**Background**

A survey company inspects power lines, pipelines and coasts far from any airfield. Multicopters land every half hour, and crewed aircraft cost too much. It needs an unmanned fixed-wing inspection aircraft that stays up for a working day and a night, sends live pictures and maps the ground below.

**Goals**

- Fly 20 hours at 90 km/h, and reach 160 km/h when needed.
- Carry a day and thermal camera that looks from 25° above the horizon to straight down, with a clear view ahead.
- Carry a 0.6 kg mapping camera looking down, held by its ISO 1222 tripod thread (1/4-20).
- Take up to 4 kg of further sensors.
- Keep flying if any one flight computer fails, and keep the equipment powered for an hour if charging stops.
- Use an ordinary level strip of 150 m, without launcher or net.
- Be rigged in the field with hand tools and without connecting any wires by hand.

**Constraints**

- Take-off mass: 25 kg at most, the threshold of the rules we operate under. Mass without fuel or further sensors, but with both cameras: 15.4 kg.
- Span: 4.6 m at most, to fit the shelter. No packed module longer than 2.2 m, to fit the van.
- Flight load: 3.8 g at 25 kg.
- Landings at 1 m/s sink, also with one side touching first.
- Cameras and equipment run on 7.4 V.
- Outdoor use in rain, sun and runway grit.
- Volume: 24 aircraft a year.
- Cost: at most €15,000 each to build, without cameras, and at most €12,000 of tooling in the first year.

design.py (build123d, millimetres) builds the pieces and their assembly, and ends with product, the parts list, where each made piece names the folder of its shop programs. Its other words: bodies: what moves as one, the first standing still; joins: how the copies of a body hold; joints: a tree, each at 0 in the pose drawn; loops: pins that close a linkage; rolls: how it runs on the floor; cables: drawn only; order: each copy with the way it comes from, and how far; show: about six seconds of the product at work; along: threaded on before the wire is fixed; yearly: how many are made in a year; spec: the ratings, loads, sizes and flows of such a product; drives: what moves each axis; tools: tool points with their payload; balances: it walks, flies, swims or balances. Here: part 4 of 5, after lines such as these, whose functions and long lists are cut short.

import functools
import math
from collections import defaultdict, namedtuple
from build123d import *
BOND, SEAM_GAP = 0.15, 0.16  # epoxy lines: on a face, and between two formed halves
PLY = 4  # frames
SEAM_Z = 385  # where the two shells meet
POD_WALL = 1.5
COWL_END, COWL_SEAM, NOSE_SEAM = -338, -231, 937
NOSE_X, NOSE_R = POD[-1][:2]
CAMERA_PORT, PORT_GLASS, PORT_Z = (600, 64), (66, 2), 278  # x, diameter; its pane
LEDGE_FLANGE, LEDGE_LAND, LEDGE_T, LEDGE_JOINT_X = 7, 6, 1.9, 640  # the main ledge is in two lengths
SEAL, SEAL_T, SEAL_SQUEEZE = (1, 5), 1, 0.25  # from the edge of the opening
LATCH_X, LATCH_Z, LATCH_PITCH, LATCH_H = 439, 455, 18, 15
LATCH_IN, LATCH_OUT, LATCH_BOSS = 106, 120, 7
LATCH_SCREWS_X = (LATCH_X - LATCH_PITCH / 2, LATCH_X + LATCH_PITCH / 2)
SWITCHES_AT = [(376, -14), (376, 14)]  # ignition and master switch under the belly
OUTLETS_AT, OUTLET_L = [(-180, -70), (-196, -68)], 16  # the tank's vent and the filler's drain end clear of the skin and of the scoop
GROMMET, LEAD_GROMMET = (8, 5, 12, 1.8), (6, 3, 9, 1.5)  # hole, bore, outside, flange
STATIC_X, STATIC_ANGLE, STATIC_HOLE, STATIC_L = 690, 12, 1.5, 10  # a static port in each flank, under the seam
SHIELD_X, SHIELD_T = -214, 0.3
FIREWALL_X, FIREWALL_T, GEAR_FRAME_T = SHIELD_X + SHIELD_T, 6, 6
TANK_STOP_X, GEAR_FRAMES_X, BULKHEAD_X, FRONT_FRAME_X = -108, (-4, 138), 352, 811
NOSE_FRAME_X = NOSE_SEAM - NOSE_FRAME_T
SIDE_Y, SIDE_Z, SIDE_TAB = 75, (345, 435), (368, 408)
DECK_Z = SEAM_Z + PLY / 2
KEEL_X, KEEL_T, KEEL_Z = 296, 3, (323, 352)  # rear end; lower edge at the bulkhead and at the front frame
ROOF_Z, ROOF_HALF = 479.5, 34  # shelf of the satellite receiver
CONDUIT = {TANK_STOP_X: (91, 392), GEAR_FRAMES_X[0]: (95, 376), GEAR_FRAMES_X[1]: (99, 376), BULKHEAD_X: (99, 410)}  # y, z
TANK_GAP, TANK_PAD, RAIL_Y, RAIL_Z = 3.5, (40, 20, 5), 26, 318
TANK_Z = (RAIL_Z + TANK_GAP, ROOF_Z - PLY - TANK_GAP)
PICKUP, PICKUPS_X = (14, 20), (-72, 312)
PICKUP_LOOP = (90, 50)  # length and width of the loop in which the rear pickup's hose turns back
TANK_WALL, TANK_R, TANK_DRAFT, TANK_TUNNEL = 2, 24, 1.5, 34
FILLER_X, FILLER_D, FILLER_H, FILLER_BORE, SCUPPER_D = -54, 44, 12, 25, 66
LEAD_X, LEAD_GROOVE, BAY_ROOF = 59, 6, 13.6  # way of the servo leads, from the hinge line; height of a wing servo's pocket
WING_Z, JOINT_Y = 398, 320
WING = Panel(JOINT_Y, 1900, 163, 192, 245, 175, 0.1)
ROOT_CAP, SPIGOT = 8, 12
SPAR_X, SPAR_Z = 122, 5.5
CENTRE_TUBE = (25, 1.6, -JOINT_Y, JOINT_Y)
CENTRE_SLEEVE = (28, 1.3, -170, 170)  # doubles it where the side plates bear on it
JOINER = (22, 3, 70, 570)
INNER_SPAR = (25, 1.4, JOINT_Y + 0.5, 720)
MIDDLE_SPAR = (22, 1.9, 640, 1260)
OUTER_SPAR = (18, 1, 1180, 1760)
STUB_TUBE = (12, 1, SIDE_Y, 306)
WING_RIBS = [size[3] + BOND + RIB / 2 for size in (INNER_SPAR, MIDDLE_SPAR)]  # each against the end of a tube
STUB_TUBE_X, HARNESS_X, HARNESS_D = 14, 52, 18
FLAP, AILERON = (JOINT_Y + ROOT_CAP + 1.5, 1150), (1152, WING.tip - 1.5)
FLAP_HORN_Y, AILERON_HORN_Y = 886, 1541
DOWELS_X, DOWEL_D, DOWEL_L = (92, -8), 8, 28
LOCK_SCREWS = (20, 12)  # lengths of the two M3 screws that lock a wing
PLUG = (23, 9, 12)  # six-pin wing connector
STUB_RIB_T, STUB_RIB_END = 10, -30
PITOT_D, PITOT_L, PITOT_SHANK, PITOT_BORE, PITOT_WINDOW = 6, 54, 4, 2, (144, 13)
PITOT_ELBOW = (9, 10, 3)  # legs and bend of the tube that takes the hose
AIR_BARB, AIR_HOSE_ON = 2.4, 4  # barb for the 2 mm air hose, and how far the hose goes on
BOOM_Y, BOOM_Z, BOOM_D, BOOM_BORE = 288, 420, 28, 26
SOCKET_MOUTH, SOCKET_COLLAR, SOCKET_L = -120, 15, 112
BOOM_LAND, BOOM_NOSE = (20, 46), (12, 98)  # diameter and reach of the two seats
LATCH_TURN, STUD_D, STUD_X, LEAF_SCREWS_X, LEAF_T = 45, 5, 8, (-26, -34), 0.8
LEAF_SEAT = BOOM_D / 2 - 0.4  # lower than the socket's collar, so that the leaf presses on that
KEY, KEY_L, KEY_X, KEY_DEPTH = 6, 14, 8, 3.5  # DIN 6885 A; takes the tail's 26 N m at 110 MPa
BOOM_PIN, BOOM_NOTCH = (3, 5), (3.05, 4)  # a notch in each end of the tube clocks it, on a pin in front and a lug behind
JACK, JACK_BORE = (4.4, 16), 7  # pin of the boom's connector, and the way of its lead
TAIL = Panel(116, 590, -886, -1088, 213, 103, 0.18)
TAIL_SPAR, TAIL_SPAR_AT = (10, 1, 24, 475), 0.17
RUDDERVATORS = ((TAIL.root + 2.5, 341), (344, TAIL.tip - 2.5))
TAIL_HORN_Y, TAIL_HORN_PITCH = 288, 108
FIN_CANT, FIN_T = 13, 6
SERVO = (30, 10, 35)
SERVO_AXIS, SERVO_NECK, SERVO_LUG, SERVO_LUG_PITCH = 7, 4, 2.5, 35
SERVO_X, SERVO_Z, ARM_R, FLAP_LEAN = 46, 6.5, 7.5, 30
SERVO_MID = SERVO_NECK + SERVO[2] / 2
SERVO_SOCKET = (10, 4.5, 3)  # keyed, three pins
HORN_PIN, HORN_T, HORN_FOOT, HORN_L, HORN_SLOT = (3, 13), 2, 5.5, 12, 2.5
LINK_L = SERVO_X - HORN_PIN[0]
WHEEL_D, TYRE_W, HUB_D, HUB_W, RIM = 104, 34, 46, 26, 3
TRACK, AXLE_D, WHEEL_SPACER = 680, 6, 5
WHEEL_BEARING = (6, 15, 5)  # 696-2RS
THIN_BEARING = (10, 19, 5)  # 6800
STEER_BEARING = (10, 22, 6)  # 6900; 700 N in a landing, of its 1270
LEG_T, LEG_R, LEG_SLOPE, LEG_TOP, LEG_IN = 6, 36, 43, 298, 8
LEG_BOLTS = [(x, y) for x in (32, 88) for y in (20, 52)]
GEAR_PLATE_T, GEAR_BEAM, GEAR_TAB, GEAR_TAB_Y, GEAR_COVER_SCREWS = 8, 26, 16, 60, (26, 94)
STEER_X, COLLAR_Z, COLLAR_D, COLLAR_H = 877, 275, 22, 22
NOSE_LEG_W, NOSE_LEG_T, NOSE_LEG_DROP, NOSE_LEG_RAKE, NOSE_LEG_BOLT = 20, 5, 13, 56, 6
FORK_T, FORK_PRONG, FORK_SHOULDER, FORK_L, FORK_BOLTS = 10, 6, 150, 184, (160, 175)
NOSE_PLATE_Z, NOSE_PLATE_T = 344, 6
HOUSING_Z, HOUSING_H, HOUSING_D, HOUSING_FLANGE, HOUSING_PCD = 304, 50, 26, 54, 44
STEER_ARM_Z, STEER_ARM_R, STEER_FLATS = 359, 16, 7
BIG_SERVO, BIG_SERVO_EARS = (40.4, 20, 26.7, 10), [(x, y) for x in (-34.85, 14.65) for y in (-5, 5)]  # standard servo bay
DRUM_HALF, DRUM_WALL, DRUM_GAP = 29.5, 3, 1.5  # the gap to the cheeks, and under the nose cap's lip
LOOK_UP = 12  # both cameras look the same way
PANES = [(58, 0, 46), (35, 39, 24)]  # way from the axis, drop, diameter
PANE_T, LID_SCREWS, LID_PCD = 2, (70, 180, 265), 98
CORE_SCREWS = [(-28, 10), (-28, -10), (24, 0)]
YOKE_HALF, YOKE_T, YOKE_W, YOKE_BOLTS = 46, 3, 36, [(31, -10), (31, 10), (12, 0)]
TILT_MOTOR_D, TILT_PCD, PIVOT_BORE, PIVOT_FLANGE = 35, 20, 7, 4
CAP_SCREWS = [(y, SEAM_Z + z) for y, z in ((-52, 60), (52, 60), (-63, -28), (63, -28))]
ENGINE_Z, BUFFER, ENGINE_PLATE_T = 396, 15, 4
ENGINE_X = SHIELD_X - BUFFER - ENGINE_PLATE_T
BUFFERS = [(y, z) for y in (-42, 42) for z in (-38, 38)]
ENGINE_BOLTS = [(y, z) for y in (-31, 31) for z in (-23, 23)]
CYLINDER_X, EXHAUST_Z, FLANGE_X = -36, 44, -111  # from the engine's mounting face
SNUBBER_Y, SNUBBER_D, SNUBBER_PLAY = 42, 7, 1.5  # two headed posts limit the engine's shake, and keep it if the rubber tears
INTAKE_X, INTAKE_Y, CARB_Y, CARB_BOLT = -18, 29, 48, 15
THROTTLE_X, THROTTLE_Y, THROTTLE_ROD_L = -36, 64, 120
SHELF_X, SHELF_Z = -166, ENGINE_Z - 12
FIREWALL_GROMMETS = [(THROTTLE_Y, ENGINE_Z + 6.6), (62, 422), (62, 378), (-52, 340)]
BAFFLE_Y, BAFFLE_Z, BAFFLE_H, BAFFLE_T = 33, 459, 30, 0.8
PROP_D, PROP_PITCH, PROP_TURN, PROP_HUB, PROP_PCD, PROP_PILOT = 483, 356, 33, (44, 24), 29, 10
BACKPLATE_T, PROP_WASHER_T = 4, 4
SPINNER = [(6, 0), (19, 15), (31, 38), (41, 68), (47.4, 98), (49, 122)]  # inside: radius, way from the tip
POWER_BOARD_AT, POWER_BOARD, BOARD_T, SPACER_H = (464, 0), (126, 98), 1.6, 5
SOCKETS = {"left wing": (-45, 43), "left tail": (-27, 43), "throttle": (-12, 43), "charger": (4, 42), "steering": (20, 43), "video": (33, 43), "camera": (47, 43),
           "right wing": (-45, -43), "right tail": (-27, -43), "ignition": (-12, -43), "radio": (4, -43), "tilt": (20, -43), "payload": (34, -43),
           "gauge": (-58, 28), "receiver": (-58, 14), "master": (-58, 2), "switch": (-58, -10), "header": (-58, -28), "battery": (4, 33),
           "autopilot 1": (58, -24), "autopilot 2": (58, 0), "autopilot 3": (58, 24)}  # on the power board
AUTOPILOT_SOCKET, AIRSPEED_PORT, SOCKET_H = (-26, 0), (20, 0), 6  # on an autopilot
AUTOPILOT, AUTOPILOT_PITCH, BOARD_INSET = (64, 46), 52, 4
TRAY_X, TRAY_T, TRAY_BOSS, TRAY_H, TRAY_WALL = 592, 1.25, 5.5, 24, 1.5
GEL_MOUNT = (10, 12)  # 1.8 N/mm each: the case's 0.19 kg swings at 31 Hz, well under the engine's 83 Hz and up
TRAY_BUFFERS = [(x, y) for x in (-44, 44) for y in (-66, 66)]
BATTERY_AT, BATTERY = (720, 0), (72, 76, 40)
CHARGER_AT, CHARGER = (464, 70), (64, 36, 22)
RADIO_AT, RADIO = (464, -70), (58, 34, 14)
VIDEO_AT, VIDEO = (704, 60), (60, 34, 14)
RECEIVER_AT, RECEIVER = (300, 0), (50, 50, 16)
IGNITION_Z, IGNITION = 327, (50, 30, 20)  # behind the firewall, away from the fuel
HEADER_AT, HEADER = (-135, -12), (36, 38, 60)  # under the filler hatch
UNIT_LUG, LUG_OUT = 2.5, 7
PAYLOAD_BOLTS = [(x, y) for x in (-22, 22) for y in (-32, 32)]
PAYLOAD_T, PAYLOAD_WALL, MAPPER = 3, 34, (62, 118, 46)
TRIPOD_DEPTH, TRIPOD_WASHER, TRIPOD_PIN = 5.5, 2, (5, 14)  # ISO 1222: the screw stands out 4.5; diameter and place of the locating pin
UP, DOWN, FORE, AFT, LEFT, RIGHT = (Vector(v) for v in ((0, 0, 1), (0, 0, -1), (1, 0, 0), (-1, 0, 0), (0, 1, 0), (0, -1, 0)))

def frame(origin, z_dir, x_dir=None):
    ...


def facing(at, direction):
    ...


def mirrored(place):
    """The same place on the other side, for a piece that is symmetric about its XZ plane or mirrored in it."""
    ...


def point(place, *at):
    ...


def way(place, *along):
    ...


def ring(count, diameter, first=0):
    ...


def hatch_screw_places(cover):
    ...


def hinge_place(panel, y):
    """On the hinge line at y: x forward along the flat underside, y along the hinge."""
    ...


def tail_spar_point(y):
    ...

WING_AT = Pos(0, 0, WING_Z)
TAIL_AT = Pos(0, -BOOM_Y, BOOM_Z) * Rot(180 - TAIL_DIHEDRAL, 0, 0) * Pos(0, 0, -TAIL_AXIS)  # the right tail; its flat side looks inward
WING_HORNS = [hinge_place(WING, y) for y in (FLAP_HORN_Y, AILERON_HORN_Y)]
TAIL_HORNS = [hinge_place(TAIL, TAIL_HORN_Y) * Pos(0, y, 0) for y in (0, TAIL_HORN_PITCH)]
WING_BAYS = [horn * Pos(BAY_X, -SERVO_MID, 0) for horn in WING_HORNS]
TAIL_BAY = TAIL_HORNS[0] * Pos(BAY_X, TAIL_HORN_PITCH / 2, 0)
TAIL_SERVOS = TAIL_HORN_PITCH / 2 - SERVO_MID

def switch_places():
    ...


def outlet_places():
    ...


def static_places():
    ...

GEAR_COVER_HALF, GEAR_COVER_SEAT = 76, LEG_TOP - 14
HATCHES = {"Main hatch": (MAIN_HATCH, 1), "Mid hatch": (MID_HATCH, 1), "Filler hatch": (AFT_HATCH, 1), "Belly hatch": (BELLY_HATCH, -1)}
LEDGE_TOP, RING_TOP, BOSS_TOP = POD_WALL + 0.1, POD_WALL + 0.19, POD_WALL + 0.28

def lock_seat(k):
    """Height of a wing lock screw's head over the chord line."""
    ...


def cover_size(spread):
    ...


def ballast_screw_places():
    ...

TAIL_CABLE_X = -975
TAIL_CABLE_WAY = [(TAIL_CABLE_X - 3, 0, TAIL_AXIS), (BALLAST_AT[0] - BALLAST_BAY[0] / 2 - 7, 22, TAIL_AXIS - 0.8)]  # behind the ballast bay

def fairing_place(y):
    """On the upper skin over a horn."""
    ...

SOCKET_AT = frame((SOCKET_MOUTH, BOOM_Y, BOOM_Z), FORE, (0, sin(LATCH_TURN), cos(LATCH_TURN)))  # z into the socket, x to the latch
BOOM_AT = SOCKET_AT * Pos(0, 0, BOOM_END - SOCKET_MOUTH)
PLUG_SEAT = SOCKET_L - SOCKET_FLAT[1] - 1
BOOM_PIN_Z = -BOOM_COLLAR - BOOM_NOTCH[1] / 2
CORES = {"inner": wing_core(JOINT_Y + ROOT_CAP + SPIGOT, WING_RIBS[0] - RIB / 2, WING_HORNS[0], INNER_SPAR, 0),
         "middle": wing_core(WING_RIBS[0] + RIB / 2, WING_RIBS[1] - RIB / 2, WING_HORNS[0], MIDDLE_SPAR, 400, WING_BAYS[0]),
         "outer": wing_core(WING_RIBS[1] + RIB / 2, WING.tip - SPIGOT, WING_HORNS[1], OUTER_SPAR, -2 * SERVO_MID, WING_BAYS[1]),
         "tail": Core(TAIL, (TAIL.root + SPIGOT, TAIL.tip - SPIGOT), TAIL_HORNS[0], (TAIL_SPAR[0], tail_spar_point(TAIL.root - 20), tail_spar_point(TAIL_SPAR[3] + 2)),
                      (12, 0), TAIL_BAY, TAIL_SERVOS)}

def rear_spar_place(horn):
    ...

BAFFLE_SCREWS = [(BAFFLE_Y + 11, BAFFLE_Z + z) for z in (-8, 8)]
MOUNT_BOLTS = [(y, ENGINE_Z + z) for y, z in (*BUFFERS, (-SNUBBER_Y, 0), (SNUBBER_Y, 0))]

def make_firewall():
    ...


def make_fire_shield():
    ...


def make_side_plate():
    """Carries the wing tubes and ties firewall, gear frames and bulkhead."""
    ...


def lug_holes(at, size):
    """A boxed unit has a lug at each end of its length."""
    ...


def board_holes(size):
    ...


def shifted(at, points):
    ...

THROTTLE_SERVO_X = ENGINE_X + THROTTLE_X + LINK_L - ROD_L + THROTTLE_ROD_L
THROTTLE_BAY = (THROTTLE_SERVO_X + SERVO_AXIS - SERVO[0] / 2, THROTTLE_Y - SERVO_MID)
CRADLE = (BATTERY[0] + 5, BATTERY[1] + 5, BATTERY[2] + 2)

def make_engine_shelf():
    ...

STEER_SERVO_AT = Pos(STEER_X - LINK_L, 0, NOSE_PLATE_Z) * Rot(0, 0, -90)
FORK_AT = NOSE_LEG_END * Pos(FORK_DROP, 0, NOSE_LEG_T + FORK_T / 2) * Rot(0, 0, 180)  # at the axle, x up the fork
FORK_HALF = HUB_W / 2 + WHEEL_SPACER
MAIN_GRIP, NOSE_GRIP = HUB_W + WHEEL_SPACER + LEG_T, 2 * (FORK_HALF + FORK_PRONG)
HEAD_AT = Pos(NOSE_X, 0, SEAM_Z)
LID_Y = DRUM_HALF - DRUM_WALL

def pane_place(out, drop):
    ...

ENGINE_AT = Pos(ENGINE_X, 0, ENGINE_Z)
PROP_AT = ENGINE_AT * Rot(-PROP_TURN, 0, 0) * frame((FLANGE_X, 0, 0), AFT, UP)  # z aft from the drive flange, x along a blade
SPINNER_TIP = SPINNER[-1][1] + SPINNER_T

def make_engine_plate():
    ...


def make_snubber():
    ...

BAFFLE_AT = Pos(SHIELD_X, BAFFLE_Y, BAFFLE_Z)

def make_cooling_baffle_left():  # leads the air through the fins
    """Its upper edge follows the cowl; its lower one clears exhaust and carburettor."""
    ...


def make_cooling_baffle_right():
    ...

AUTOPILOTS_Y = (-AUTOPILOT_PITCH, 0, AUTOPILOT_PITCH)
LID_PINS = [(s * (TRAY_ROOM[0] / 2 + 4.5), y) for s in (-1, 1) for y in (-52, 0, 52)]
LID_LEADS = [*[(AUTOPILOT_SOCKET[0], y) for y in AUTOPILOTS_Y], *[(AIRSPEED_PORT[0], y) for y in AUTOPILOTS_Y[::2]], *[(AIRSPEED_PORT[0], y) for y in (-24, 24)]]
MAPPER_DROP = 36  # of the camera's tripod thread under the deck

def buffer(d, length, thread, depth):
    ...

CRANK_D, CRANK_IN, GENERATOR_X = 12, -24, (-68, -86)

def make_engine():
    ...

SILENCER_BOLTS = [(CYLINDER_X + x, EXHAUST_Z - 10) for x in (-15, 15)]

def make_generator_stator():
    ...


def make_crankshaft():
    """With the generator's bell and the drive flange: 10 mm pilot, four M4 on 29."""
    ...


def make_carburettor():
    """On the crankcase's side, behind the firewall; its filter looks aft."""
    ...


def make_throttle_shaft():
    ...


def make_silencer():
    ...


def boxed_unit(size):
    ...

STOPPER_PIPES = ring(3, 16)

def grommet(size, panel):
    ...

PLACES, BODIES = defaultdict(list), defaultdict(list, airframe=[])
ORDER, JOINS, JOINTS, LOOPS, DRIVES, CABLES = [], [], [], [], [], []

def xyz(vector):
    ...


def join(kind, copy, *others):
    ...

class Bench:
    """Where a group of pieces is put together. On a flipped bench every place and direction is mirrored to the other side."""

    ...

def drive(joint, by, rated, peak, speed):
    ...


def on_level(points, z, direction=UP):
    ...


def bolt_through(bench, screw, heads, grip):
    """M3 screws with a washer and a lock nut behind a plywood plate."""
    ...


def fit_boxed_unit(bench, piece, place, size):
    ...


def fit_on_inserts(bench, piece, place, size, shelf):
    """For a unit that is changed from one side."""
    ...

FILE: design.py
def fit_servo(bench, body, place, source, lean=0):
    """A flat servo with its arm toward source[1]; returns its parts and the place of the arm's pin."""
    arm = place * Rot(0, 0, -math.copysign(90 - lean, way(place, 0, -1, 0).dot(source[1])))
    parts = bench.unit([("Servo case", place, bench.body), ("Servo output", arm, f"{body} servo")], source[0], 30)
    for s in (-1, 1):
        lug = point(place, SERVO_AXIS - SERVO[0] / 2 + s * SERVO_LUG_PITCH / 2, 0, -SERVO_MID)
        bench.fasten("Tapping screw 2.2x8", facing(lug + source[0] * SERVO_LUG / 2, source[0]))
    bench.hinge(f"{body} servo", bench.body, place)
    return parts, arm * Pos(ARM_R, 0, 0)


def fit_surface(bench, body, pieces, horn_at, panel_at, panel, span, flat_skin_copy, travel, case_side=1, lean=0):
    """A control surface with its horn, hinge tape, servo and pushrod."""
    up = way(horn_at, 0, 0, 1)
    servo_at = horn_at * frame((SERVO_X, 0, SERVO_Z), LEFT * case_side, FORE)
    servo, arm = fit_servo(bench, body, servo_at, (-up, up), lean)
    group = bench.aside(body, body)
    blade = group.put(pieces[0], horn_at)
    group.put("Horn", horn_at, up, 20, glue=[blade])
    bench.mount(group, AFT, 40)
    tape = bench.put(pieces[1], panel_at * hinge_place(panel, sum(span) / 2), -up, 20, glue=[flat_skin_copy, blade])
    bench.hinge(body, bench.body, horn_at, RIGHT, travel, flexes=tape)
    bench.linkage(body, arm, horn_at * frame((HORN_PIN[0], 0, HORN_PIN[1]), LEFT * case_side, FORE), up)
    drive(body, servo, 1.1, 1.9, 230)


def close_bay(bench, piece, bay, spread):
    bench.put(piece, bay, way(bay, 0, 0, -1), 20)
    bench.fasten("Tapping screw 2.2x6.5", *[bay * facing((0, s * (cover_size(spread)[1] / 2 - 4.5), 0), DOWN) for s in (-1, 1)])


def along_span(x, y, z=WING_Z + SPAR_Z):
    return frame((x, y, z), LEFT, UP)

def build_wing(hand):
    """Bonded in a jig, which holds the tubes at their stations and the lower skin flat."""
    wing = Bench(f"{hand} wing", flipped=hand == "right")
    inner = wing.put("Inner spar", along_span(SPAR_X, INNER_SPAR[2]))
    wing.put("Wing joiner", along_span(SPAR_X, JOINER[2]), RIGHT, 260, glue=[inner])
    middle = wing.put("Middle spar", along_span(SPAR_X, MIDDLE_SPAR[2]), LEFT, 90, glue=[inner])
    outer = wing.put("Outer spar", along_span(SPAR_X, OUTER_SPAR[2]), LEFT, 90, glue=[middle])
    cap = wing.put(f"Root cap {hand}", WING_AT, RIGHT, 280, glue=[inner])
    for x in DOWELS_X:
        wing.put("Wing dowel", along_span(x, JOINT_Y - STUB_RIB_T), RIGHT, 30, glue=[cap])
    wing.put("Wing plug", frame((HARNESS_X, JOINT_Y, WING_Z + SPAR_Z), RIGHT, FORE), RIGHT, 20, glue=[cap])
    ribs = [wing.put(f"Wing rib {letter}", WING_AT * Pos(0, y, 0), LEFT, OUTER_SPAR[3] - y + 10, glue=[spar])
            for letter, y, spar in zip("AB", WING_RIBS, (middle, outer))]
    cores = [wing.put(f"{name.title()} core {hand}", WING_AT * CORES[name].horn, way(CORES[name].horn, 0, 0, 1), 40, glue=[spar])
             for name, spar in (("inner", inner), ("middle", middle), ("outer", outer))]
    rear = wing.put("Wing rear spar", WING_AT * rear_spar_place(WING_HORNS[0]), AFT, 30, glue=ribs + cores)
    floor = wing.aside(f"{hand} wing floor")
    lower = floor.put(f"Wing lower skin {hand}", WING_AT)
    for bay in WING_BAYS:
        floor.put("Wing servo mount", WING_AT * bay, glue=[lower])
    wing.mount(floor, way(WING_HORNS[0], 0, 0, -1))
    join("glue", lower, cap, rear, *ribs, *cores)
    flap, aileron = (WING_AT * horn for horn in WING_HORNS)
    fit_surface(wing, f"{hand} flap", (f"Flap {hand}", "Flap hinge"), flap, WING_AT, WING, FLAP, lower, (0, 45), lean=FLAP_LEAN)
    fit_surface(wing, f"{hand} aileron", (f"Aileron {hand}", "Aileron hinge"), aileron, WING_AT, WING, AILERON, lower, (-20, 15))
    for bay in WING_BAYS:
        close_bay(wing, "Wing servo cover", WING_AT * bay, 0)
    tip = wing.put(f"Winglet {hand}", WING_AT, UP, 30, glue=[lower])
    upper = wing.put(f"Wing upper skin {hand}", WING_AT, glue=[lower, cap, tip, rear, *ribs, *cores])
    for y in (FLAP_HORN_Y, AILERON_HORN_Y):
        wing.put("Horn fairing", WING_AT * fairing_place(y), glue=[upper])
    return wing


def build_tail(hand):
    tail = Bench(f"{hand} tail", flipped=hand == "left")
    foot, head = (point(TAIL_AT, tail_spar_point(y)) for y in TAIL_SPAR[2:])
    span, up = (head - foot).normalized(), way(TAIL_AT, 0, 0, 1)
    root = tail.put(f"Tail root {hand}", TAIL_AT)
    spar = tail.put("Tail spar", frame(foot + span * BOND, span, span.cross(up)), span, 130, glue=[root])
    core = tail.put(f"Tail core {hand}", TAIL_AT * TAIL_HORNS[0], way(TAIL_AT * TAIL_BAY, 0, 0, 1), 40, glue=[spar])
    floor = tail.aside(f"{hand} tail floor")
    inner = floor.put(f"Tail inner skin {hand}", TAIL_AT)
    floor.put("Tail servo mount", TAIL_AT * TAIL_BAY, up, glue=[inner])
    rear = floor.put("Tail rear spar", TAIL_AT * rear_spar_place(TAIL_HORNS[0]), up, 30, glue=[inner])
    tail.mount(floor, way(TAIL_AT * TAIL_BAY, 0, 0, -1))
    join("glue", core, inner, rear)
    join("glue", inner, root)
    for name, horn, stretch, side in zip(("lower", "upper"), TAIL_HORNS, RUDDERVATORS, (-1, 1)):
        fit_surface(tail, f"{hand} {name} ruddervator", (f"{name.title()} ruddervator {hand}", "Ruddervator hinge"), TAIL_AT * horn, TAIL_AT, TAIL, stretch,
                    inner, (-25, 25), side)
    close_bay(tail, "Tail servo cover", TAIL_AT * TAIL_BAY, TAIL_SERVOS)
    tip = tail.put(f"Tail tip {hand}", TAIL_AT, up, 30, glue=[inner])
    tail.put(f"Tail outer skin {hand}", TAIL_AT, up, glue=[inner, root, tip, rear, core])
    tail.put(f"Ballast cover {hand}", TAIL_AT, up, 20)
    tail.fasten("Tapping screw 2.2x6.5", *[TAIL_AT * place for place in ballast_screw_places()])
    fin = Pos(0, -BOOM_Y, BOOM_Z) * Rot(-FIN_CANT, 0, 0)
    tail.put("Ventral fin", fin, way(fin, 0, 0, -1), glue=[root])
    boom = tail.put("Boom", mirrored(BOOM_AT), FORE, 220, glue=[root])
    fitting, at = tail.aside(f"{hand} boom end"), mirrored(SOCKET_AT)
    end = fitting.put("Boom end", at)
    for piece, x, z in (("Boom key", KEY_DEPTH - BOOM_LAND[0] / 2, KEY_X), ("Boom pin", BOOM_PIN[1] - BOOM_D / 2 + 0.1, BOOM_PIN_Z)):
        fitting.put(piece, at * facing((x, 0, z), AFT), way(at, -1, 0, 0), 15, press=[end])
    fitting.put("Boom receptacle", at * Pos(0, 0, BOOM_NOSE[1]), FORE, 30, glue=[end])
    tail.mount(fitting, FORE)
    join("glue", end, boom)
    return tail


def fit_wing_root(aircraft, hand, shells, plate, centre):
    root = Bench(aircraft.name, flipped=hand == "right")
    root.steps = aircraft.steps
    stub = root.put("Stub tube", along_span(STUB_TUBE_X, STUB_TUBE[2]), LEFT, glue=[plate])
    group = root.aside(f"{hand} wing root")
    fairing = group.put(f"Root fairing {hand}")
    rib = group.put(f"Boom rib {hand}", Pos(0, BOOM_Y, WING_Z), DOWN, 50, glue=[fairing])
    socket = group.put("Boom socket", SOCKET_AT, AFT, 120, glue=[fairing, rib])
    group.put("Boom plug", SOCKET_AT * facing((0, 0, BOOM_NOSE[1] + 1), DOWN), AFT, 120, glue=[socket])
    root.mount(group, LEFT, 260)
    join("glue", fairing, *shells, centre, stub)
    join("glue", rib, centre, stub)
    rib_y = JOINT_Y - STUB_RIB_T / 2
    joint = root.put("Joint rib", Pos(0, rib_y, WING_Z), LEFT, 30, glue=[fairing, centre])
    root.put("Wing socket", frame((HARNESS_X, JOINT_Y, WING_Z + SPAR_Z), LEFT, FORE), LEFT, 20, glue=[joint])
    probe = root.put("Pitot probe", facing((WING.root_edge - 2, rib_y, WING_Z), FORE), FORE, 20, glue=[joint])
    elbow = root.copy("Pitot elbow", Pos(PITOT_WINDOW[0], rib_y, WING_Z) * Rot(180 * root.flipped, 0, 0))
    root.steps.append({"put": [elbow], "path": [root.vector(AFT * 4.3), root.vector(LEFT * 25)]})
    join("glue", elbow, probe)
    aircraft.mount(build_wing(hand), LEFT * (-1 if root.flipped else 1), 270)
    for k, x in enumerate(DOWELS_X):
        root.fasten(f"Button screw M3x{LOCK_SCREWS[k]}, nylon patch", Pos(x, rib_y, WING_Z + lock_seat(k)), travel=30)
    aircraft.mount(build_tail(hand), AFT, 120)
    leaf = SOCKET_AT * frame((LEAF_SEAT, 0, 0), FORE, UP)
    latch = root.aside(f"{hand} boom latch")
    latch.put("Latch leaf", leaf)
    latch.put("Latch stud", leaf * Pos(STUD_X, 0, 0), way(leaf, 0, 0, -1), 10)
    latch.fasten("Lock nut M3", leaf * Pos(STUD_X, 0, LEAF_T))
    root.mount(latch, way(leaf, 0, 0, 1), 20)
    root.fasten("Button screw M3x5, thread lock", *[leaf * Pos(x, 0, LEAF_T) for x in LEAF_SCREWS_X])


def fit_wheel(bench, body, place, source):
    """place lies in the middle of the hub, with the axle's head toward its z."""
    wheel, out = bench.aside(body, body), way(place, 0, 0, 1)
    hub = wheel.put("Wheel hub", place)
    tyre = wheel.put("Tyre", place, out, 40, glue=[hub])
    wheel.bearing("Wheel bearing", place * Pos(0, 0, -HUB_W / 2), -out, hub, bench.body, body)
    wheel.put("Bearing spacer", place * Pos(0, 0, WHEEL_BEARING[2] - HUB_W / 2), out, 30, bench.body)
    wheel.bearing("Wheel bearing", place * Pos(0, 0, HUB_W / 2 - WHEEL_BEARING[2]), out, hub, bench.body, body)
    bench.mount(wheel, source, 110)
    bench.hinge(body, bench.body, Pos(place.position), LEFT)
    return [body, tyre]


def fit_main_gear(aircraft, hand):
    leg = Bench(f"{hand} main gear", flipped=hand == "right")
    leg.put(f"Main leg {hand}")
    at = frame((0, TRACK / 2, WHEEL_D / 2), LEFT, FORE)
    leg.put("Wheel spacer", at * Pos(0, 0, -HUB_W / 2 - WHEEL_SPACER), LEFT)
    wheel = fit_wheel(leg, f"{hand} wheel", at, LEFT)
    leg.fasten("Main axle", at * Pos(0, 0, HUB_W / 2), travel=60)
    leg.fasten("Lock nut M6", at * facing((0, 0, HUB_W / 2 - MAIN_GRIP), DOWN))
    aircraft.mount(leg, DOWN)
    aircraft.fasten("Cap screw M5x14, thread lock", *on_level([(x, -y if leg.flipped else y) for x, y in LEG_BOLTS], LEG_TOP - LEG_T, DOWN))
    return wheel


def fit_nose_gear(aircraft, servo):
    body, axis = "nose steering", Pos(STEER_X, 0, 0)
    aircraft.put("Steering shaft", axis * Pos(0, 0, COLLAR_Z), DOWN, 90, body)
    aircraft.put("Steering spacer", axis * Pos(0, 0, HOUSING_Z + HOUSING_H), UP, 30, body)
    aircraft.put("Steering arm", axis * Pos(0, 0, STEER_ARM_Z), UP, 20, body)
    aircraft.fasten("Washer M4", axis * Pos(0, 0, STEER_ARM_Z + HORN_T / 2), body=body)
    aircraft.fasten("Cap screw M4x8, thread lock", axis * Pos(0, 0, STEER_ARM_Z + HORN_T / 2 + 0.8), body=body)
    aircraft.hinge(body, "airframe", axis * Pos(0, 0, HOUSING_Z), UP, (-30, 30))
    aircraft.linkage(body, *[Pos(x, STEER_ARM_R, STEER_ARM_Z) for x in (STEER_X - LINK_L, STEER_X)], LEFT)
    drive(body, servo, 2, 3, 300)
    aircraft.put("Nose leg", Location(), DOWN, body=body)
    aircraft.fasten("Cap screw M4x12, thread lock", *on_level([(STEER_X + s * NOSE_LEG_BOLT, 0) for s in (-1, 1)], COLLAR_Z - NOSE_LEG_T, DOWN), body=body)
    fork, at = Bench("nose fork", body), FORK_AT * frame((0, 0, 0), way(FORK_AT.inverse(), *RIGHT), FORE)
    fork.put("Nose fork", FORK_AT)
    wheel = fit_wheel(fork, "nose wheel", at, way(FORK_AT, -1, 0, 0))
    for z in (HUB_W / 2, -FORK_HALF):
        fork.put("Wheel spacer", at * Pos(0, 0, z), way(FORK_AT, -1, 0, 0))
    fork.fasten("Nose axle", at * Pos(0, 0, NOSE_GRIP / 2), travel=70)
    fork.fasten("Lock nut M6", at * facing((0, 0, -NOSE_GRIP / 2), DOWN))
    aircraft.mount(fork, way(FORK_AT, 0, 0, 1), 30)
    aircraft.fasten("Cap screw M4x12, thread lock", *[FORK_AT * facing((x, 0, -FORK_T / 2 - NOSE_LEG_T), DOWN) for x in FORK_BOLTS], body=body)
    return wheel


def fit_steering_bearings(aircraft):
    group = aircraft.aside("steering housing")
    housing = group.put("Steering housing", Pos(STEER_X, 0, HOUSING_Z))
    group.bearing("Steering bearing", Pos(STEER_X, 0, HOUSING_Z), DOWN, housing, "nose steering", "airframe")
    group.put("Steering sleeve", Pos(STEER_X, 0, HOUSING_Z + STEER_BEARING[2]), body="nose steering")
    group.bearing("Steering bearing", Pos(STEER_X, 0, HOUSING_Z + HOUSING_H - STEER_BEARING[2]), UP, housing, "nose steering", "airframe")
    aircraft.mount(group, DOWN)
    for piece, z in (("Washer M4", 0), ("Cap screw M4x12, thread lock", 0.8)):
        aircraft.fasten(piece, *on_level(shifted((STEER_X, 0), ring(4, HOUSING_PCD, 45)), NOSE_PLATE_Z + z))
    output = STEER_SERVO_AT * Pos(0, 0, STEER_ARM_Z - NOSE_PLATE_Z) * Rot(0, 0, 180)
    servo = aircraft.unit([("Steering servo case", STEER_SERVO_AT, "airframe"), ("Steering servo output", output, "nose steering servo")])
    aircraft.fasten("Tapping screw 2.9x9.5", *[STEER_SERVO_AT * Pos(x, y, UNIT_LUG) for x, y in BIG_SERVO_EARS])
    aircraft.hinge("nose steering servo", "airframe", output)
    return servo


def fit_camera_head(aircraft):
    body, circle = "camera tilt", ring(4, TILT_PCD, 45)

    def across_head(points, y, direction):
        return [HEAD_AT * facing((x, y, z), direction) for x, z in points]

    bolts = [(s * y, SEAM_Z + z) for y, z in YOKE_BOLTS for s in (-1, 1)]
    aircraft.put("Motor arm", HEAD_AT, FORE)
    aircraft.put("Pivot arm", HEAD_AT * Rot(180, 0, 0), FORE)
    aircraft.fasten("Cap screw M4x16", *[facing((NOSE_SEAM + YOKE_T, y, z), FORE) for y, z in bolts])
    for piece, x in (("Washer M4", NOSE_FRAME_X), ("Lock nut M4", NOSE_FRAME_X - 0.8)):
        aircraft.fasten(piece, *[facing((x, y, z), AFT) for y, z in bolts])
    head = aircraft.aside("camera head", body)
    drum = head.put("Camera drum", HEAD_AT)
    motor_at = HEAD_AT * frame((0, -YOKE_HALF, 0), LEFT, FORE)
    motor = head.unit([("Tilt stator", motor_at, "airframe"), ("Tilt rotor", motor_at, body)], RIGHT)
    head.fasten("Cap screw M2.5x6, nylon patch", *across_head(circle, -LID_Y, LEFT))
    head.put("Camera core", HEAD_AT, LEFT)
    head.fasten("Button screw M3x16, nylon patch", *across_head(CORE_SCREWS, -DRUM_HALF, RIGHT))
    for piece, (out, drop, _) in zip(("Day window", "Thermal window"), PANES):
        head.put(piece, HEAD_AT * pane_place(out, drop), way(pane_place(out, drop), 0, 0, 1), 30, glue=[drum])
    lid = head.put("Drum lid", HEAD_AT, LEFT)
    head.fasten("Countersunk screw 3x10", *across_head([ring(1, LID_PCD, angle)[0] for angle in LID_SCREWS], DRUM_HALF, LEFT))
    head.bearing("Thin bearing", HEAD_AT * frame((0, DRUM_HALF - THIN_BEARING[2], 0), LEFT, FORE), LEFT, lid, "airframe", body, "glue")
    aircraft.mount(head, FORE, 100)
    aircraft.fasten("Cap screw M2.5x6, thread lock", *across_head(circle, -YOKE_HALF - YOKE_T, RIGHT))
    aircraft.put("Tilt pivot", HEAD_AT * frame((0, YOKE_HALF + YOKE_T, 0), LEFT, FORE), LEFT, 30)
    aircraft.fasten("Cap screw M2.5x8, thread lock", *across_head(circle, YOKE_HALF + YOKE_T + PIVOT_FLANGE, LEFT))
    aircraft.hinge(body, "airframe", HEAD_AT, LEFT, (-20, 90 + LOOK_UP))
    drive(body, motor, 0.06, 0.12, 120)


def fit_engine(aircraft, shelf):
    for y, z in FIREWALL_GROMMETS:
        aircraft.fasten("Firewall grommet", facing((SHIELD_X, y, z), AFT))
    module = frame((SHIELD_X, 0, IGNITION_Z), AFT, LEFT)
    aircraft.put("Ignition module", module, AFT)
    aircraft.fasten("Tapping screw 2.9x9.5", *[module * Pos(x, y, UNIT_LUG) for x, y in lug_holes((0, 0), IGNITION)])
    power = aircraft.aside("power unit")
    engine = power.unit([("Engine", ENGINE_AT, "airframe"), ("Generator stator", ENGINE_AT, "airframe"), ("Crankshaft", PROP_AT, "propeller")])
    power.put("Engine plate", ENGINE_AT, FORE)
    power.fasten("Cap screw M5x12, thread lock", *[ENGINE_AT * facing((ENGINE_PLATE_T, y, z), FORE) for y, z in ENGINE_BOLTS])
    power.fasten("Snubber", *[facing((SHIELD_X, s * SNUBBER_Y, ENGINE_Z), AFT) for s in (-1, 1)], travel=25)
    for y, z in BUFFERS:
        power.put("Rubber mount", facing((SHIELD_X - BUFFER, y, ENGINE_Z + z), FORE), FORE)
        power.fasten("Cap screw M4x8, thread lock", facing((ENGINE_X, y, ENGINE_Z + z), AFT))
    throttle = ENGINE_AT * frame((THROTTLE_X, THROTTLE_Y, 0), LEFT, UP)
    power.unit([("Carburettor", ENGINE_AT, "airframe"), ("Throttle shaft", throttle, "throttle")], LEFT)
    power.fasten("Cap screw M4x14, thread lock", *[ENGINE_AT * facing((INTAKE_X, INTAKE_Y + 6, z), LEFT) for z in (-CARB_BOLT, CARB_BOLT)])
    power.put("Silencer", ENGINE_AT, RIGHT, 100)
    power.fasten("Cap screw M5x12, thread lock", *[ENGINE_AT * facing((x, -35, z), RIGHT) for x, z in SILENCER_BOLTS])
    aircraft.mount(power, AFT, 90)
    for piece, x in (("Washer M4", 0), ("Cap screw M4x12, thread lock", 0.8)):
        aircraft.fasten(piece, *[facing((FIREWALL_X + FIREWALL_T + x, y, z), FORE) for y, z in MOUNT_BOLTS])
    for hand, s in (("left", 1), ("right", -1)):
        aircraft.put(f"Cooling baffle {hand}", BAFFLE_AT if s > 0 else mirrored(BAFFLE_AT), LEFT * s, 30)
        aircraft.fasten("Tapping screw 2.9x9.5", *[facing((SHIELD_X - BAFFLE_T, s * y, z), AFT) for y, z in BAFFLE_SCREWS])
    servo_at = frame((THROTTLE_SERVO_X, THROTTLE_Y, ENGINE_Z), LEFT, FORE)
    aircraft.hinge("throttle", "airframe", throttle, UP, (-40, 40))
    aircraft.linkage("throttle", Pos(0, 0, ARM_R) * servo_at, throttle * Pos(ARM_R, 0, 0), FORE, "Throttle rod", THROTTLE_ROD_L, 80)
    aircraft.put("Throttle servo bracket", Pos(*THROTTLE_BAY, SHELF_Z), glue=[shelf])
    servo, _ = fit_servo(aircraft, "throttle", servo_at, (UP, UP))
    drive("throttle", servo, 0.6, 1.1, 400)
    aircraft.hinge("propeller", "airframe", PROP_AT, DOWN)
    drive("propeller", [engine[0], engine[2]], 2.6, 3.2, 51000)


def fit_cowl(aircraft):
    """Each half comes off by itself, with the propeller on."""
    for name, source in (("Upper", UP), ("Lower", DOWN)):
        half = aircraft.aside(f"{name.lower()} cowl")
        skin = half.put(f"{name} cowl")
        half.put(f"{name} cowl wall", Location(), -source, 60, glue=[skin])
        if name == "Lower":
            half.put("Air scoop", Location(), DOWN, 30, glue=[skin])
        aircraft.mount(half, source, 120)
        aircraft.fasten("Hatch screw", *hatch_screw_places(f"{name} cowl"))


def fit_tank(aircraft, plates, stop):
    def pad(bench, at, out, on):
        bench.put("Tank pad", frame(at, out, FORE if abs(out.X) < 0.5 else LEFT), out, 20, glue=[on])

    middle, floor = sum(TANK_Z) / 2 - 3, TANK_Z[0] + TANK_WALL + PICKUP[0] / 2
    pad(aircraft, (TANK_STOP_X + PLY, 0, middle), FORE, stop)
    for plate, out in zip(plates, (LEFT, RIGHT)):
        for x in (-34, 280):
            pad(aircraft, Vector(x, 0, SIDE_Z[1] - 11) + out * SIDE_Y, -out, plate)
    group = aircraft.aside("tank")
    tank = group.put("Fuel tank")
    for x in PICKUPS_X[::-1]:
        toward = FORE if x < FILLER_X else AFT
        pickup = group.copy("Fuel pickup", facing((x, 0, floor), toward))
        run = FORE * (FILLER_X - x) - toward * PICKUP[1] / 2
        group.steps.append({"put": [pickup], "path": [xyz(run), xyz(UP * 180)]})
    group.put("Tank stopper", Pos(FILLER_X, 0, TANK_Z[1] + FILLER_H), UP, 170, press=[tank])
    group.put("Scupper", Pos(FILLER_X, 0, TANK_Z[1] + 2.2), UP, 40, press=[tank])
    aircraft.mount(group, FORE, 480)
    frames = [aircraft.put("Rear gear frame", Location(), FORE, 380, glue=plates)]
    gear = aircraft.put("Gear plate", Location(), FORE, 380, glue=frames)
    frames.append(aircraft.put("Front gear frame", Location(), FORE, 240, glue=[*plates, gear]))
    rails = []
    for hand, y in (("left", RAIL_Y), ("right", -RAIL_Y)):
        group = aircraft.aside(f"{hand} tank rail")
        rails.append(group.put("Tank rail", Pos(0, y, RAIL_Z), glue=frames))
        for x in (*GEAR_FRAMES_X, BULKHEAD_X - 50):
            pad(group, (x, y, RAIL_Z), UP, rails[-1])
        aircraft.mount(group, FORE, 400)
    group = aircraft.aside("receiver shelf")
    roof = group.put("Receiver shelf", glue=frames)
    for x in (GEAR_FRAMES_X[0] + 30, RECEIVER_AT[0]):
        pad(group, (x, 0, ROOF_Z - PLY), DOWN, roof)
    fit_on_inserts(group, "Satellite receiver", Pos(*RECEIVER_AT, ROOF_Z), RECEIVER, roof)
    aircraft.mount(group, FORE, 380)
    group = aircraft.aside("bulkhead")
    frames.append(group.put("Bulkhead", glue=[*plates, roof, *rails]))
    pad(group, (BULKHEAD_X, 0, SEAM_Z), AFT, frames[-1])
    aircraft.mount(group, FORE)
    return frames


def fit_propeller(aircraft):
    body, seat = "propeller", BACKPLATE_T + PROP_HUB[1]
    for piece, z in (("Spinner backplate", 0), ("Propeller", BACKPLATE_T), ("Spinner post", seat)):
        aircraft.put(piece, PROP_AT * Pos(0, 0, z), AFT, body=body)
    aircraft.fasten("Cap screw M4x40, thread lock", *[PROP_AT * Pos(x, y, seat + PROP_WASHER_T) for x, y in ring(4, PROP_PCD, 45)], travel=50, body=body)
    aircraft.put("Spinner", PROP_AT * facing((0, 0, SPINNER[-1][1]), DOWN), AFT, 130, body)
    aircraft.fasten("Button screw M4x10, thread lock", PROP_AT * Pos(0, 0, SPINNER_TIP), body=body)


def fit_avionics(aircraft):
    under, holes = DECK_Z - PLY, shifted(POWER_BOARD_AT, board_holes(POWER_BOARD))
    payload = aircraft.aside("payload")
    tripod = Pos(CAMERA_PORT[0] + PAYLOAD_WALL, 0, under - MAPPER_DROP)
    bracket = payload.put("Payload bracket", Pos(CAMERA_PORT[0], 0, under))
    payload.put("Tripod pin", tripod * facing((PAYLOAD_T, TRIPOD_PIN[1], 0), AFT), FORE, 10, press=[bracket])
    aircraft.mount(payload, DOWN)
    bolts = shifted((CAMERA_PORT[0], 0), PAYLOAD_BOLTS)
    aircraft.fasten("Cap screw M4x14", *on_level(bolts, under - PAYLOAD_T, DOWN))
    aircraft.fasten("Washer M4", *on_level(bolts, DECK_Z))
    aircraft.fasten("Lock nut M4", *on_level(bolts, DECK_Z + 0.8))
    tray, buffers = aircraft.aside("autopilot tray"), shifted((TRAY_X, 0), TRAY_BUFFERS)
    case = tray.put("Autopilot tray", Pos(TRAY_X, 0, TRAY_Z))
    for place in on_level(buffers, DECK_Z):
        tray.put("Gel mount", place, DOWN)
    tray.fasten("Button screw M3x6, nylon patch", *on_level(buffers, TRAY_Z + UNIT_LUG))
    for y in AUTOPILOTS_Y:
        tray.put("Autopilot board", Pos(TRAY_X, y, AUTOPILOT_Z))
        tray.fasten("Tapping screw 2.9x6.5", *on_level(shifted((TRAY_X, y), board_holes(AUTOPILOT)), AUTOPILOT_Z + BOARD_T))
    tray.put("Tray seal", Pos(TRAY_X, 0, TRAY_Z + TRAY_H), glue=[case])
    lid = tray.aside("tray lid")
    lid.put("Tray lid", Pos(TRAY_X, 0, LID_TOP - TRAY_WALL))
    lid.fasten("Lead grommet", *on_level(shifted((TRAY_X, 0), LID_LEADS), LID_TOP))
    tray.mount(lid, UP)
    tray.fasten("Tapping screw 2.2x8", *on_level(shifted((TRAY_X, 0), LID_PINS), LID_TOP))
    aircraft.mount(tray, UP)
    aircraft.fasten("Button screw M3x8, nylon patch", *on_level(buffers, under, DOWN))
    aircraft.steps.append({"put": [aircraft.copy("Mapping camera", tripod)], "path": [xyz(AFT * (PAYLOAD_T + 1)), xyz(DOWN * 60)]})
    aircraft.fasten("Tripod washer", tripod * facing((PAYLOAD_T, 0, 0), FORE))
    aircraft.fasten("Tripod screw", tripod * facing((PAYLOAD_T + TRIPOD_WASHER, 0, 0), FORE))
    aircraft.fasten("Board spacer", *on_level(holes, DECK_Z))
    aircraft.put("Power board", Pos(*POWER_BOARD_AT, DECK_Z + SPACER_H))
    bolt_through(aircraft, "Button screw M3x16", on_level(holes, DECK_Z + SPACER_H + BOARD_T), BOARD_T + SPACER_H + PLY)
    fit_boxed_unit(aircraft, "Charger", Pos(*CHARGER_AT, DECK_Z), CHARGER)
    fit_boxed_unit(aircraft, "Radio", Pos(*RADIO_AT, DECK_Z), RADIO)
    fit_boxed_unit(aircraft, "Video link", Pos(*VIDEO_AT, DECK_Z), VIDEO)
    aircraft.put("Battery", Pos(*BATTERY_AT, DECK_Z))
    fit_boxed_unit(aircraft, "Battery cradle", Pos(*BATTERY_AT, DECK_Z), CRADLE)


def build_shell(piece, side, ledges):
    """ledges: the pieces that each cover rests on."""
    shell, inward = Bench(piece.lower()), DOWN * side
    name = shell.put(piece)
    for cover, pieces in ledges.items():
        group = shell.aside(f"{cover.lower()} ledge")
        parts = [group.put(part, Location(), FORE, 20, glue=[name]) for part in pieces]
        for place in hatch_screw_places(cover):
            group.put("Insert M2", place * Pos(0, 0, -BOSS_TOP), way(place, 0, 0, 1), 10, press=[parts[-1 if place.position.X > LEDGE_JOINT_X else 0]])
        if cover in HATCHES:
            group.put(f"{cover} seal", Location(), -inward, 20, glue=parts)
        shell.mount(group, inward, 60)
    return shell, name


TRAY_Z = DECK_Z + GEL_MOUNT[1]
AUTOPILOT_Z, LID_TOP = TRAY_Z + TRAY_T + TRAY_BOSS, TRAY_Z + TRAY_H + SEAL_T - SEAL_SQUEEZE + TRAY_WALL


def fit_hatches(aircraft, shell):
    lid = aircraft.aside("main hatch")
    main = lid.put("Main hatch")
    for hand, out in (("left", LEFT), ("right", RIGHT)):
        tab = lid.aside(f"{hand} latch tab")
        name = tab.put(f"Latch tab {hand}")
        for x in LATCH_SCREWS_X:
            tab.put("Insert M3", facing(Vector(x, 0, LATCH_Z) + out * LATCH_IN, out), out, 10, press=[name])
        lid.mount(tab, DOWN)
        join("glue", name, main)
        aircraft.put(f"Latch plate {hand}", Location(), out, 20, glue=[shell])
    aircraft.mount(lid, UP, 80)
    aircraft.fasten("Button screw M3x20, nylon patch", *[facing(Vector(x, 0, LATCH_Z) + out * LATCH_OUT, out) for x in LATCH_SCREWS_X for out in (LEFT, RIGHT)])
    belly = aircraft.aside("belly hatch")
    port = belly.put("Port ring", glue=[belly.put("Belly hatch")])
    belly.put("Port glass", Pos(CAMERA_PORT[0], 0, PORT_Z), glue=[port])
    aircraft.mount(belly, DOWN, 40)
    for piece in ("Mid hatch", "Filler hatch"):
        aircraft.put(piece, Location(), UP, 40)
    gear = aircraft.aside("gear cover")
    cover = gear.put("Gear cover")
    for hand in ("left", "right"):
        gear.put(f"Gear cover seal {hand}", glue=[cover])
    aircraft.mount(gear, DOWN, 40)
    aircraft.fasten("Hatch screw", *[place for cover in HATCHES for place in hatch_screw_places(cover)])
    aircraft.fasten("Cap screw M4x20, nylon patch", *on_level([(x, 0) for x in GEAR_COVER_SCREWS], GEAR_COVER_SEAT, DOWN), travel=40)


def build_aircraft():
    aircraft = Bench("aircraft")
    plates = [aircraft.put("Side plate", Pos(0, SIDE_Y + PLY / 2, 0))]
    shelf = aircraft.put("Engine shelf", Location(), RIGHT, glue=plates)
    plates.append(aircraft.put("Side plate", Pos(0, -SIDE_Y - PLY / 2, 0), RIGHT, glue=[shelf]))
    frames = [aircraft.put("Firewall", Location(), AFT, glue=plates)]
    aircraft.put("Fire shield", Location(), AFT, glue=frames)
    fit_engine(aircraft, shelf)
    fit_on_inserts(aircraft, "Header tank", Pos(*HEADER_AT, SHELF_Z) * Rot(0, 0, 90), HEADER, shelf)
    frames.append(aircraft.put("Tank stop", Location(), FORE, 480, glue=[*plates, shelf]))
    frames += fit_tank(aircraft, plates, frames[-1])
    keels = [aircraft.put("Keel", Pos(0, s * (SIDE_Y + PLY + KEEL_T / 2), 0), FORE, 70, glue=[plate, frames[-1]]) for s, plate in zip((1, -1), plates)]
    deck = aircraft.put("Deck", Location(), FORE, glue=[frames[-1], *keels])
    frames.append(aircraft.put("Front frame", Location(), FORE, glue=[deck, *keels]))
    nose = aircraft.put("Nose gear plate", Location(), FORE, glue=frames[-1:])
    frames.append(aircraft.put("Nose frame", Location(), FORE, glue=[nose]))
    fit_camera_head(aircraft)
    servo = fit_steering_bearings(aircraft)
    fit_avionics(aircraft)
    group, lower = build_shell("Lower shell", -1, {"Belly hatch": ["Belly ledge"], "Lower cowl": ["Lower cowl ledge"]})
    for piece, place in zip(("Ignition switch", "Master switch"), switch_places()):
        group.put(piece, place, way(place, 0, 0, -1))
        group.fasten("Switch nut", place * Pos(0, 0, 0.1))
    group.fasten("Grommet", *outlet_places())
    for place in static_places():
        group.put("Static port", place * Pos(0, 0, -POD_WALL - 0.12), way(place, 0, 0, -1), 20, glue=[lower])
    for hand in ("left", "right"):
        group.put(f"Leg seal {hand}", glue=[lower])
    aircraft.mount(group, DOWN, 130)
    join("glue", lower, *frames, deck)
    wheels = [fit_nose_gear(aircraft, servo)]
    group, upper = build_shell("Upper shell", 1, {"Main hatch": ["Main ledge rear", "Main ledge front"], "Mid hatch": ["Mid ledge"],
                                                  "Filler hatch": ["Filler ledge"], "Upper cowl": ["Upper cowl ledge"]})
    aircraft.mount(group, UP, 170)
    join("glue", upper, lower, *frames, deck)
    aircraft.put("Nose cap", Location(), FORE, 220)
    for y, z in CAP_SCREWS:  # a long driver reaches them from the main hatch and the belly hatch
        screw = aircraft.copy("Tapping screw 2.9x13", facing((NOSE_FRAME_X, y, z), AFT))
        aircraft.steps.append({"put": [screw], "path": [xyz(AFT * 190), xyz((UP if z > SEAM_Z else DOWN) * 130)]})
    doubler = aircraft.put("Centre sleeve", along_span(SPAR_X, CENTRE_SLEEVE[2]), LEFT, 310, glue=plates)
    centre = aircraft.put("Centre tube", along_span(SPAR_X, CENTRE_TUBE[2]), LEFT, 500, glue=[doubler])
    wheels += [fit_main_gear(aircraft, hand) for hand in ("left", "right")]
    for hand, plate in zip(("left", "right"), plates):
        fit_wing_root(aircraft, hand, [upper], plate, centre)
    fit_propeller(aircraft)
    fit_cowl(aircraft)
    fit_hatches(aircraft, upper)
    ORDER.extend(aircraft.steps)
    return wheels


WHEELS = build_aircraft()


# ---------------------------------------------------------------- harness and hoses

WIRE, RED_WIRE, HOSE, AIR_HOSE = "black rubber", "red rubber", "yellow rubber", "white rubber"
PLUG_Z = DECK_Z + SPACER_H + BOARD_T + SOCKET_H


def to_board(name, height=24):
    """Down into a socket of the power board."""
    (x, y), = shifted(POWER_BOARD_AT, [SOCKETS[name]])
    return [(x, y, PLUG_Z + height), (x, y, PLUG_Z)]


def corridor(start, lane):
    """Forward from x = start between the left side plate and the shell, through the frames' windows, and up over the deck."""
    points = [(x + dx, y, z + lane) for x, (y, z) in CONDUIT.items() if x > start for dx in (-14, PLY + 14)]
    return [*points, (BULKHEAD_X + 52, CONDUIT[BULKHEAD_X][0] - 10, PLUG_Z + 26 + lane / 2)]

def wire_side(hand):
    """Wing, tail and pitot probe of one side, drawn for the left, but the leads inside the boom and tail for the right."""
    side, tail = Bench(hand, flipped=hand == "right"), Bench(hand, flipped=hand == "left")
    z, rib_y, edge_y = WING_Z + SPAR_Z, JOINT_Y - STUB_RIB_T, SIDE_Y + 22
    side.cable(4, WIRE, (HARNESS_X + 3, rib_y, z), (HARNESS_X + 3, edge_y, z + 2), (100, edge_y, 384), *corridor(100, 8), *to_board("left wing", 30))
    lead = point(SOCKET_AT, 0, 0, SOCKET_L - 2)
    side.cable(3, WIRE, point(SOCKET_AT, 0, 0, PLUG_SEAT), lead + Vector(4, 0, 0), lead + Vector(55, -2, -13),
               (HARNESS_X - 4, edge_y - 6, z), (100, edge_y - 4, 378), *corridor(100, 3), *to_board("left tail", 28))
    port = (TRAY_X + AIRSPEED_PORT[0], AUTOPILOT_PITCH + AIRSPEED_PORT[1])
    side.cable(3, AIR_HOSE, (PITOT_WINDOW[0], JOINT_Y - STUB_RIB_T / 2 - PITOT_ELBOW[1] + AIR_HOSE_ON, WING_Z), (PITOT_WINDOW[0], 215, WING_Z + 6),
               (PITOT_WINDOW[0] + 2, 165, 416), (SPAR_X, 142, 423),
               (HARNESS_X, 142, z - 4), (HARNESS_X, edge_y + 6, z - 4), (92, edge_y + 6, 374), *corridor(100, -2), (540, 70, 446), (*port, 446),
               (*port, AUTOPILOT_Z + BOARD_T + SOCKET_H))
    end, over = SERVO_NECK + SERVO[2] - SERVO_SOCKET[2], BAY_ROOF + 1.6
    for horn, x, height in zip(WING_HORNS, (-4, 2), (over - 4, over)):
        root_y = point(horn.inverse(), 0, JOINT_Y + 40, 0).Y
        run = [(LEAD_X, root_y, height), (LEAD_X, -end - 50, height), (LEAD_X, -end - 12, SERVO_Z + 1), (SERVO_X, -end - 10, SERVO_Z), (SERVO_X, -end, SERVO_Z)]
        side.cable(2.5, WIRE, (HARNESS_X - 4, JOINT_Y + PLUG[2], z + x / 2), *[point(WING_AT * horn, *p) for p in run])
    root_y, middle = point(TAIL_HORNS[0].inverse(), TAIL_CABLE_X, TAIL.root + SPIGOT, 0).Y, TAIL_HORN_PITCH / 2
    for apart, turn_y, socket_y in ((1.25, middle - 6, end), (-1.25, middle + 12, TAIL_HORN_PITCH - end)):  # the two ruddervator leads lie side by side
        root = [point(TAIL_AT, x, y, z + apart) for x, y, z in (*TAIL_CABLE_WAY, (TAIL_CABLE_WAY[1][0], TAIL.root - 6, 5))]
        groove = [(LEAD_X + apart, y, z) for y, z in ((root_y - 4, 9), (-18, 9), (4, over), (middle - 6, over))]
        bay = [(SERVO_X, y, SERVO_Z) for y in (turn_y, socket_y)]
        tail.cable(2.5, WIRE, point(mirrored(SOCKET_AT), apart, 0, BOOM_NOSE[1] - JACK[1] - 4), *root,
                   *[point(TAIL_AT * TAIL_HORNS[0], *p) for p in (*groove, *bay)])


def wire_pod():
    pod, right = Bench("pod"), Bench("pod", flipped=True)
    stator_x, top, window_z = ENGINE_X + GENERATOR_X[0] + 3, TANK_Z[1] + FILLER_H, SHELF_Z + 24
    charger, module_x, low = (CHARGER_AT[0] - 20, CHARGER_AT[1], DECK_Z + CHARGER[2]), SHIELD_X - IGNITION[2] / 2, SHELF_Z - 17
    fuel, generator, ignition = ([(x, y, z) for x in (SHIELD_X - 14, SHIELD_X + 20)] for y, z in FIREWALL_GROMMETS[1:])
    pod.cable(3.5, RED_WIRE, (stator_x, 14, ENGINE_Z - 11), (stator_x + 2, 54, 374), *generator, (-172, 62, low), (-148, 64, low),
              (-140, 90, low), *corridor(-200, 8)[:2],
              *corridor(-100, -7)[:-1], (400, 92, 436), (*charger[:2], 436), charger)
    plug = (THROTTLE_SERVO_X, THROTTLE_Y - SERVO_NECK - SERVO[2], ENGINE_Z)
    pod.cable(2.5, WIRE, plug, (plug[0], plug[1] - 9, ENGINE_Z), (plug[0] - 6, plug[1] - 9, window_z + 6), (plug[0] - 14, 88, window_z + 4),
              *corridor(-200, 0)[:2], *corridor(-100, -11), *to_board("throttle", 26))
    right.cable(3, RED_WIRE, (module_x, IGNITION[0] / 2, IGNITION_Z + 10), *[(x, -y, z) for x, y, z in ignition], (-150, 60, low),
                (-140, 90, low), *corridor(-200, 6)[:2],
                *corridor(-100, -7), *to_board("throttle", 26))
    right.cable(2.5, WIRE, (HEADER_AT[0] - 8, HEADER[0] / 2 - HEADER_AT[1], window_z), (HEADER_AT[0] - 8, 90, window_z), *corridor(-200, -8)[:2], *corridor(-100, -11),
                *to_board("gauge"))
    pod.cable(5, WIRE, (module_x + 2, 0, IGNITION_Z + IGNITION[1] / 2), (module_x + 2, 0, ENGINE_Z + 85), (ENGINE_X + CYLINDER_X + 7, 0, ENGINE_Z + 85))
    pod.cable(2.5, WIRE, (stator_x + 1, 10, ENGINE_Z - 15), (stator_x + 3, 52, 368), (-244, 60, 350), (module_x - 4, 46, 338),
              (module_x - 4, IGNITION[0] / 2, IGNITION_Z + 10))
    vent, feed = shifted((FILLER_X, 0), STOPPER_PIPES[:0:-1])
    head = SHELF_Z + HEADER[2]
    pod.cable(4.5, HOSE, (*feed, top + 10), (*feed, top + 28), (-90, 8, top + 23), (-102, 0, top - 6), (HEADER_AT[0], -4, head + 26), (HEADER_AT[0], -4, head))
    pod.cable(4.5, HOSE, (HEADER_AT[0] - HEADER[1] / 2, -4, SHELF_Z + 30), (-172, -4, SHELF_Z + 30), (-176, 56, 422), *fuel[::-1],
              (ENGINE_X + THROTTLE_X + 4, CARB_Y + 6, 422),
              (ENGINE_X + THROTTLE_X + 4, CARB_Y, ENGINE_Z + 10.5))
    drain = (FILLER_X - SCUPPER_D / 2 - 6, 0, TANK_Z[1] + 5.4)
    starts = [(*vent, top + 10), (*vent, top + 28), (-88, -20, top + 22), (-102, -30, top - 6)], [drain, (-106, -8, drain[2] - 2), (-126, -24, 464)]
    for start, outlet, y in zip(starts, outlet_places(), (-62, -40)):
        pod.cable(4.5, HOSE, *start, (outlet.position.X, y, 440), (outlet.position.X, y, 372), point(outlet, 0, 0, -22), point(outlet, 0, 0, OUTLET_L))
    stem, floor = (FILLER_X, 0, TANK_Z[0] + 24), TANK_Z[0] + TANK_WALL + PICKUP[0] / 2
    (rear, front), (length, width) = PICKUPS_X, PICKUP_LOOP
    pod.cable(4.5, HOSE, stem, (FILLER_X + length - width, width, floor + 6), (FILLER_X + length, width, floor), (FILLER_X + length, 0, floor),
              (rear + PICKUP[1], 0, floor))
    pod.cable(4.5, HOSE, stem, (FILLER_X + length - width, -8, floor + 6), (front - PICKUP[1] - 12, 0, floor), (front - PICKUP[1], 0, floor))
    pod.cable(2.5, WIRE, (FILLER_X + 12, 0, top + 4), (FILLER_X + 20, 2, 502), (20, 8, 502), (130, 36, 504), (380, 36, 504), *to_board("gauge", 50))
    for place, s in zip(static_places(), (1, -1)):
        port = (TRAY_X + LID_LEADS[-1][0], s * LID_LEADS[-1][1])
        pod.cable(3, AIR_HOSE, point(place, 0, 0, -POD_WALL - STATIC_L + AIR_HOSE_ON), (STATIC_X, s * 89, 364),
                  (STATIC_X - 22, s * 91, DECK_Z + 2), (STATIC_X - 34, s * 84, LID_TOP + 18),
                  (*port, LID_TOP + 18), (*port, LID_TOP - 6))
    pod.cable(3, WIRE, (RECEIVER_AT[0] + RECEIVER[0] / 2, 10, ROOF_Z + 11), (345, 10, 503), (380, 10, 503), *to_board("receiver", 50))
    slot_x = BULKHEAD_X + PLY + 26
    for name, place, (_, y) in zip(("switch", "master"), switch_places(), SWITCHES_AT):
        pod.cable(3, RED_WIRE, point(place, 0, 0, -POD_WALL - 12), (slot_x, y, 340), (slot_x, y, PLUG_Z + 24), *to_board(name))
    pod.cable(3, WIRE, (CAMERA_PORT[0] - PAYLOAD_WALL, -45, 355), (slot_x, -45, 355), (slot_x, -45, PLUG_Z + 42), *to_board("payload", 42))
    pod.cable(5, RED_WIRE, (BATTERY_AT[0] - 16, 20, DECK_Z + BATTERY[2]), (BATTERY_AT[0] - 16, 20, PLUG_Z + 52), *to_board("battery", 52))
    for name, at, size in (("charger", CHARGER_AT, CHARGER), ("radio", RADIO_AT, RADIO), ("video", VIDEO_AT, VIDEO)):
        pod.cable(3.5, RED_WIRE if name == "charger" else WIRE, (at[0] + 8, at[1], DECK_Z + size[2]), (at[0] + 8, at[1], PLUG_Z + 56), *to_board(name, 56))
    for k, y in enumerate(AUTOPILOTS_Y):
        socket = (TRAY_X + AUTOPILOT_SOCKET[0], y + AUTOPILOT_SOCKET[1])
        pod.cable(3, WIRE, (*socket, AUTOPILOT_Z + BOARD_T + SOCKET_H), (*socket, PLUG_Z + 44), *to_board(f"autopilot {k + 1}", 44))
    along_deck = [(FRONT_FRAME_X - 20, 46, 424), (760, 88, DECK_Z + 6), (660, 102, DECK_Z + 6), (545, 96, DECK_Z + 6)]
    through_nose = [(NOSE_SEAM + 14, 26, 428), (NOSE_FRAME_X - 14, 26, 428)]
    pod.cable(2.5, WIRE, (STEER_X - LINK_L, 26, NOSE_PLATE_Z + BIG_SERVO[3]), (STEER_X - LINK_L, 26, 416),
              *[(x, y - 4, z) for x, y, z in along_deck], *to_board("steering", 30))
    pod.cable(2.5, WIRE, *to_board("camera", 30)[::-1], *along_deck[::-1], *through_nose[::-1], (NOSE_X - 80, 60, SEAM_Z + 12),
              (NOSE_X, 61, SEAM_Z), (NOSE_X, 14, SEAM_Z),
              ends_on="camera tilt")
    pod.cable(2.5, WIRE, (VIDEO_AT[0] + VIDEO[0] / 2, VIDEO_AT[1] - 10, DECK_Z + 9), (765, 48, DECK_Z + 12), (FRONT_FRAME_X - 20, 40, 430),
              *[(x, y - 4, z + 3) for x, y, z in through_nose[::-1]], (NOSE_X - 80, 57, SEAM_Z + 16), (NOSE_X, 59, SEAM_Z + 1.5),
              (NOSE_X, 14, SEAM_Z + 1.5), ends_on="camera tilt")
    right.cable(2.5, WIRE, (NOSE_X - TILT_MOTOR_D / 2, YOKE_HALF - 2.5, SEAM_Z), (NOSE_X - 85, YOKE_HALF - 6, SEAM_Z + 6),
                *through_nose, *along_deck, *to_board("steering", 30))


wire_side("left")
wire_side("right")
wire_pod()


def copies(name, piece):
    return [place * piece for place in PLACES[name]]


if __name__ == "__main__":
    assembly = Compound(children=[
        *copies("Side plate", make_side_plate()),  # Side plate
        *copies("Engine shelf", make_engine_shelf()),  # Engine shelf
        *copies("Firewall", make_firewall()),  # Firewall
        *copies("Fire shield", make_fire_shield()),  # Fire shield
        *copies("Firewall grommet", grommet(GROMMET, FIREWALL_T + SHIELD_T)),  # Firewall grommet
        *copies("Cooling baffle left", make_cooling_baffle_left()),  # Cooling baffle left
        *copies("Cooling baffle right", make_cooling_baffle_right()),  # Cooling baffle right
        *copies("Snubber", make_snubber()),  # Snubber
        *copies("Ignition module", boxed_unit(IGNITION)),  # Ignition module
        *copies("Header tank", boxed_unit(HEADER)),  # Header tank
        *copies("Engine", make_engine()),  # Engine
        *copies("Generator stator", make_generator_stator()),  # Generator stator
        *copies("Crankshaft", make_crankshaft()),  # Crankshaft
        *copies("Engine plate", make_engine_plate()),  # Engine plate
        *copies("Carburettor", make_carburettor()),  # Carburettor
        *copies("Throttle shaft", make_throttle_shaft()),  # Throttle shaft
        *copies("Rubber mount", buffer(BUFFER, BUFFER, 4, 6)),  # Rubber mount
        *copies("Silencer", make_silencer()),  # Silencer
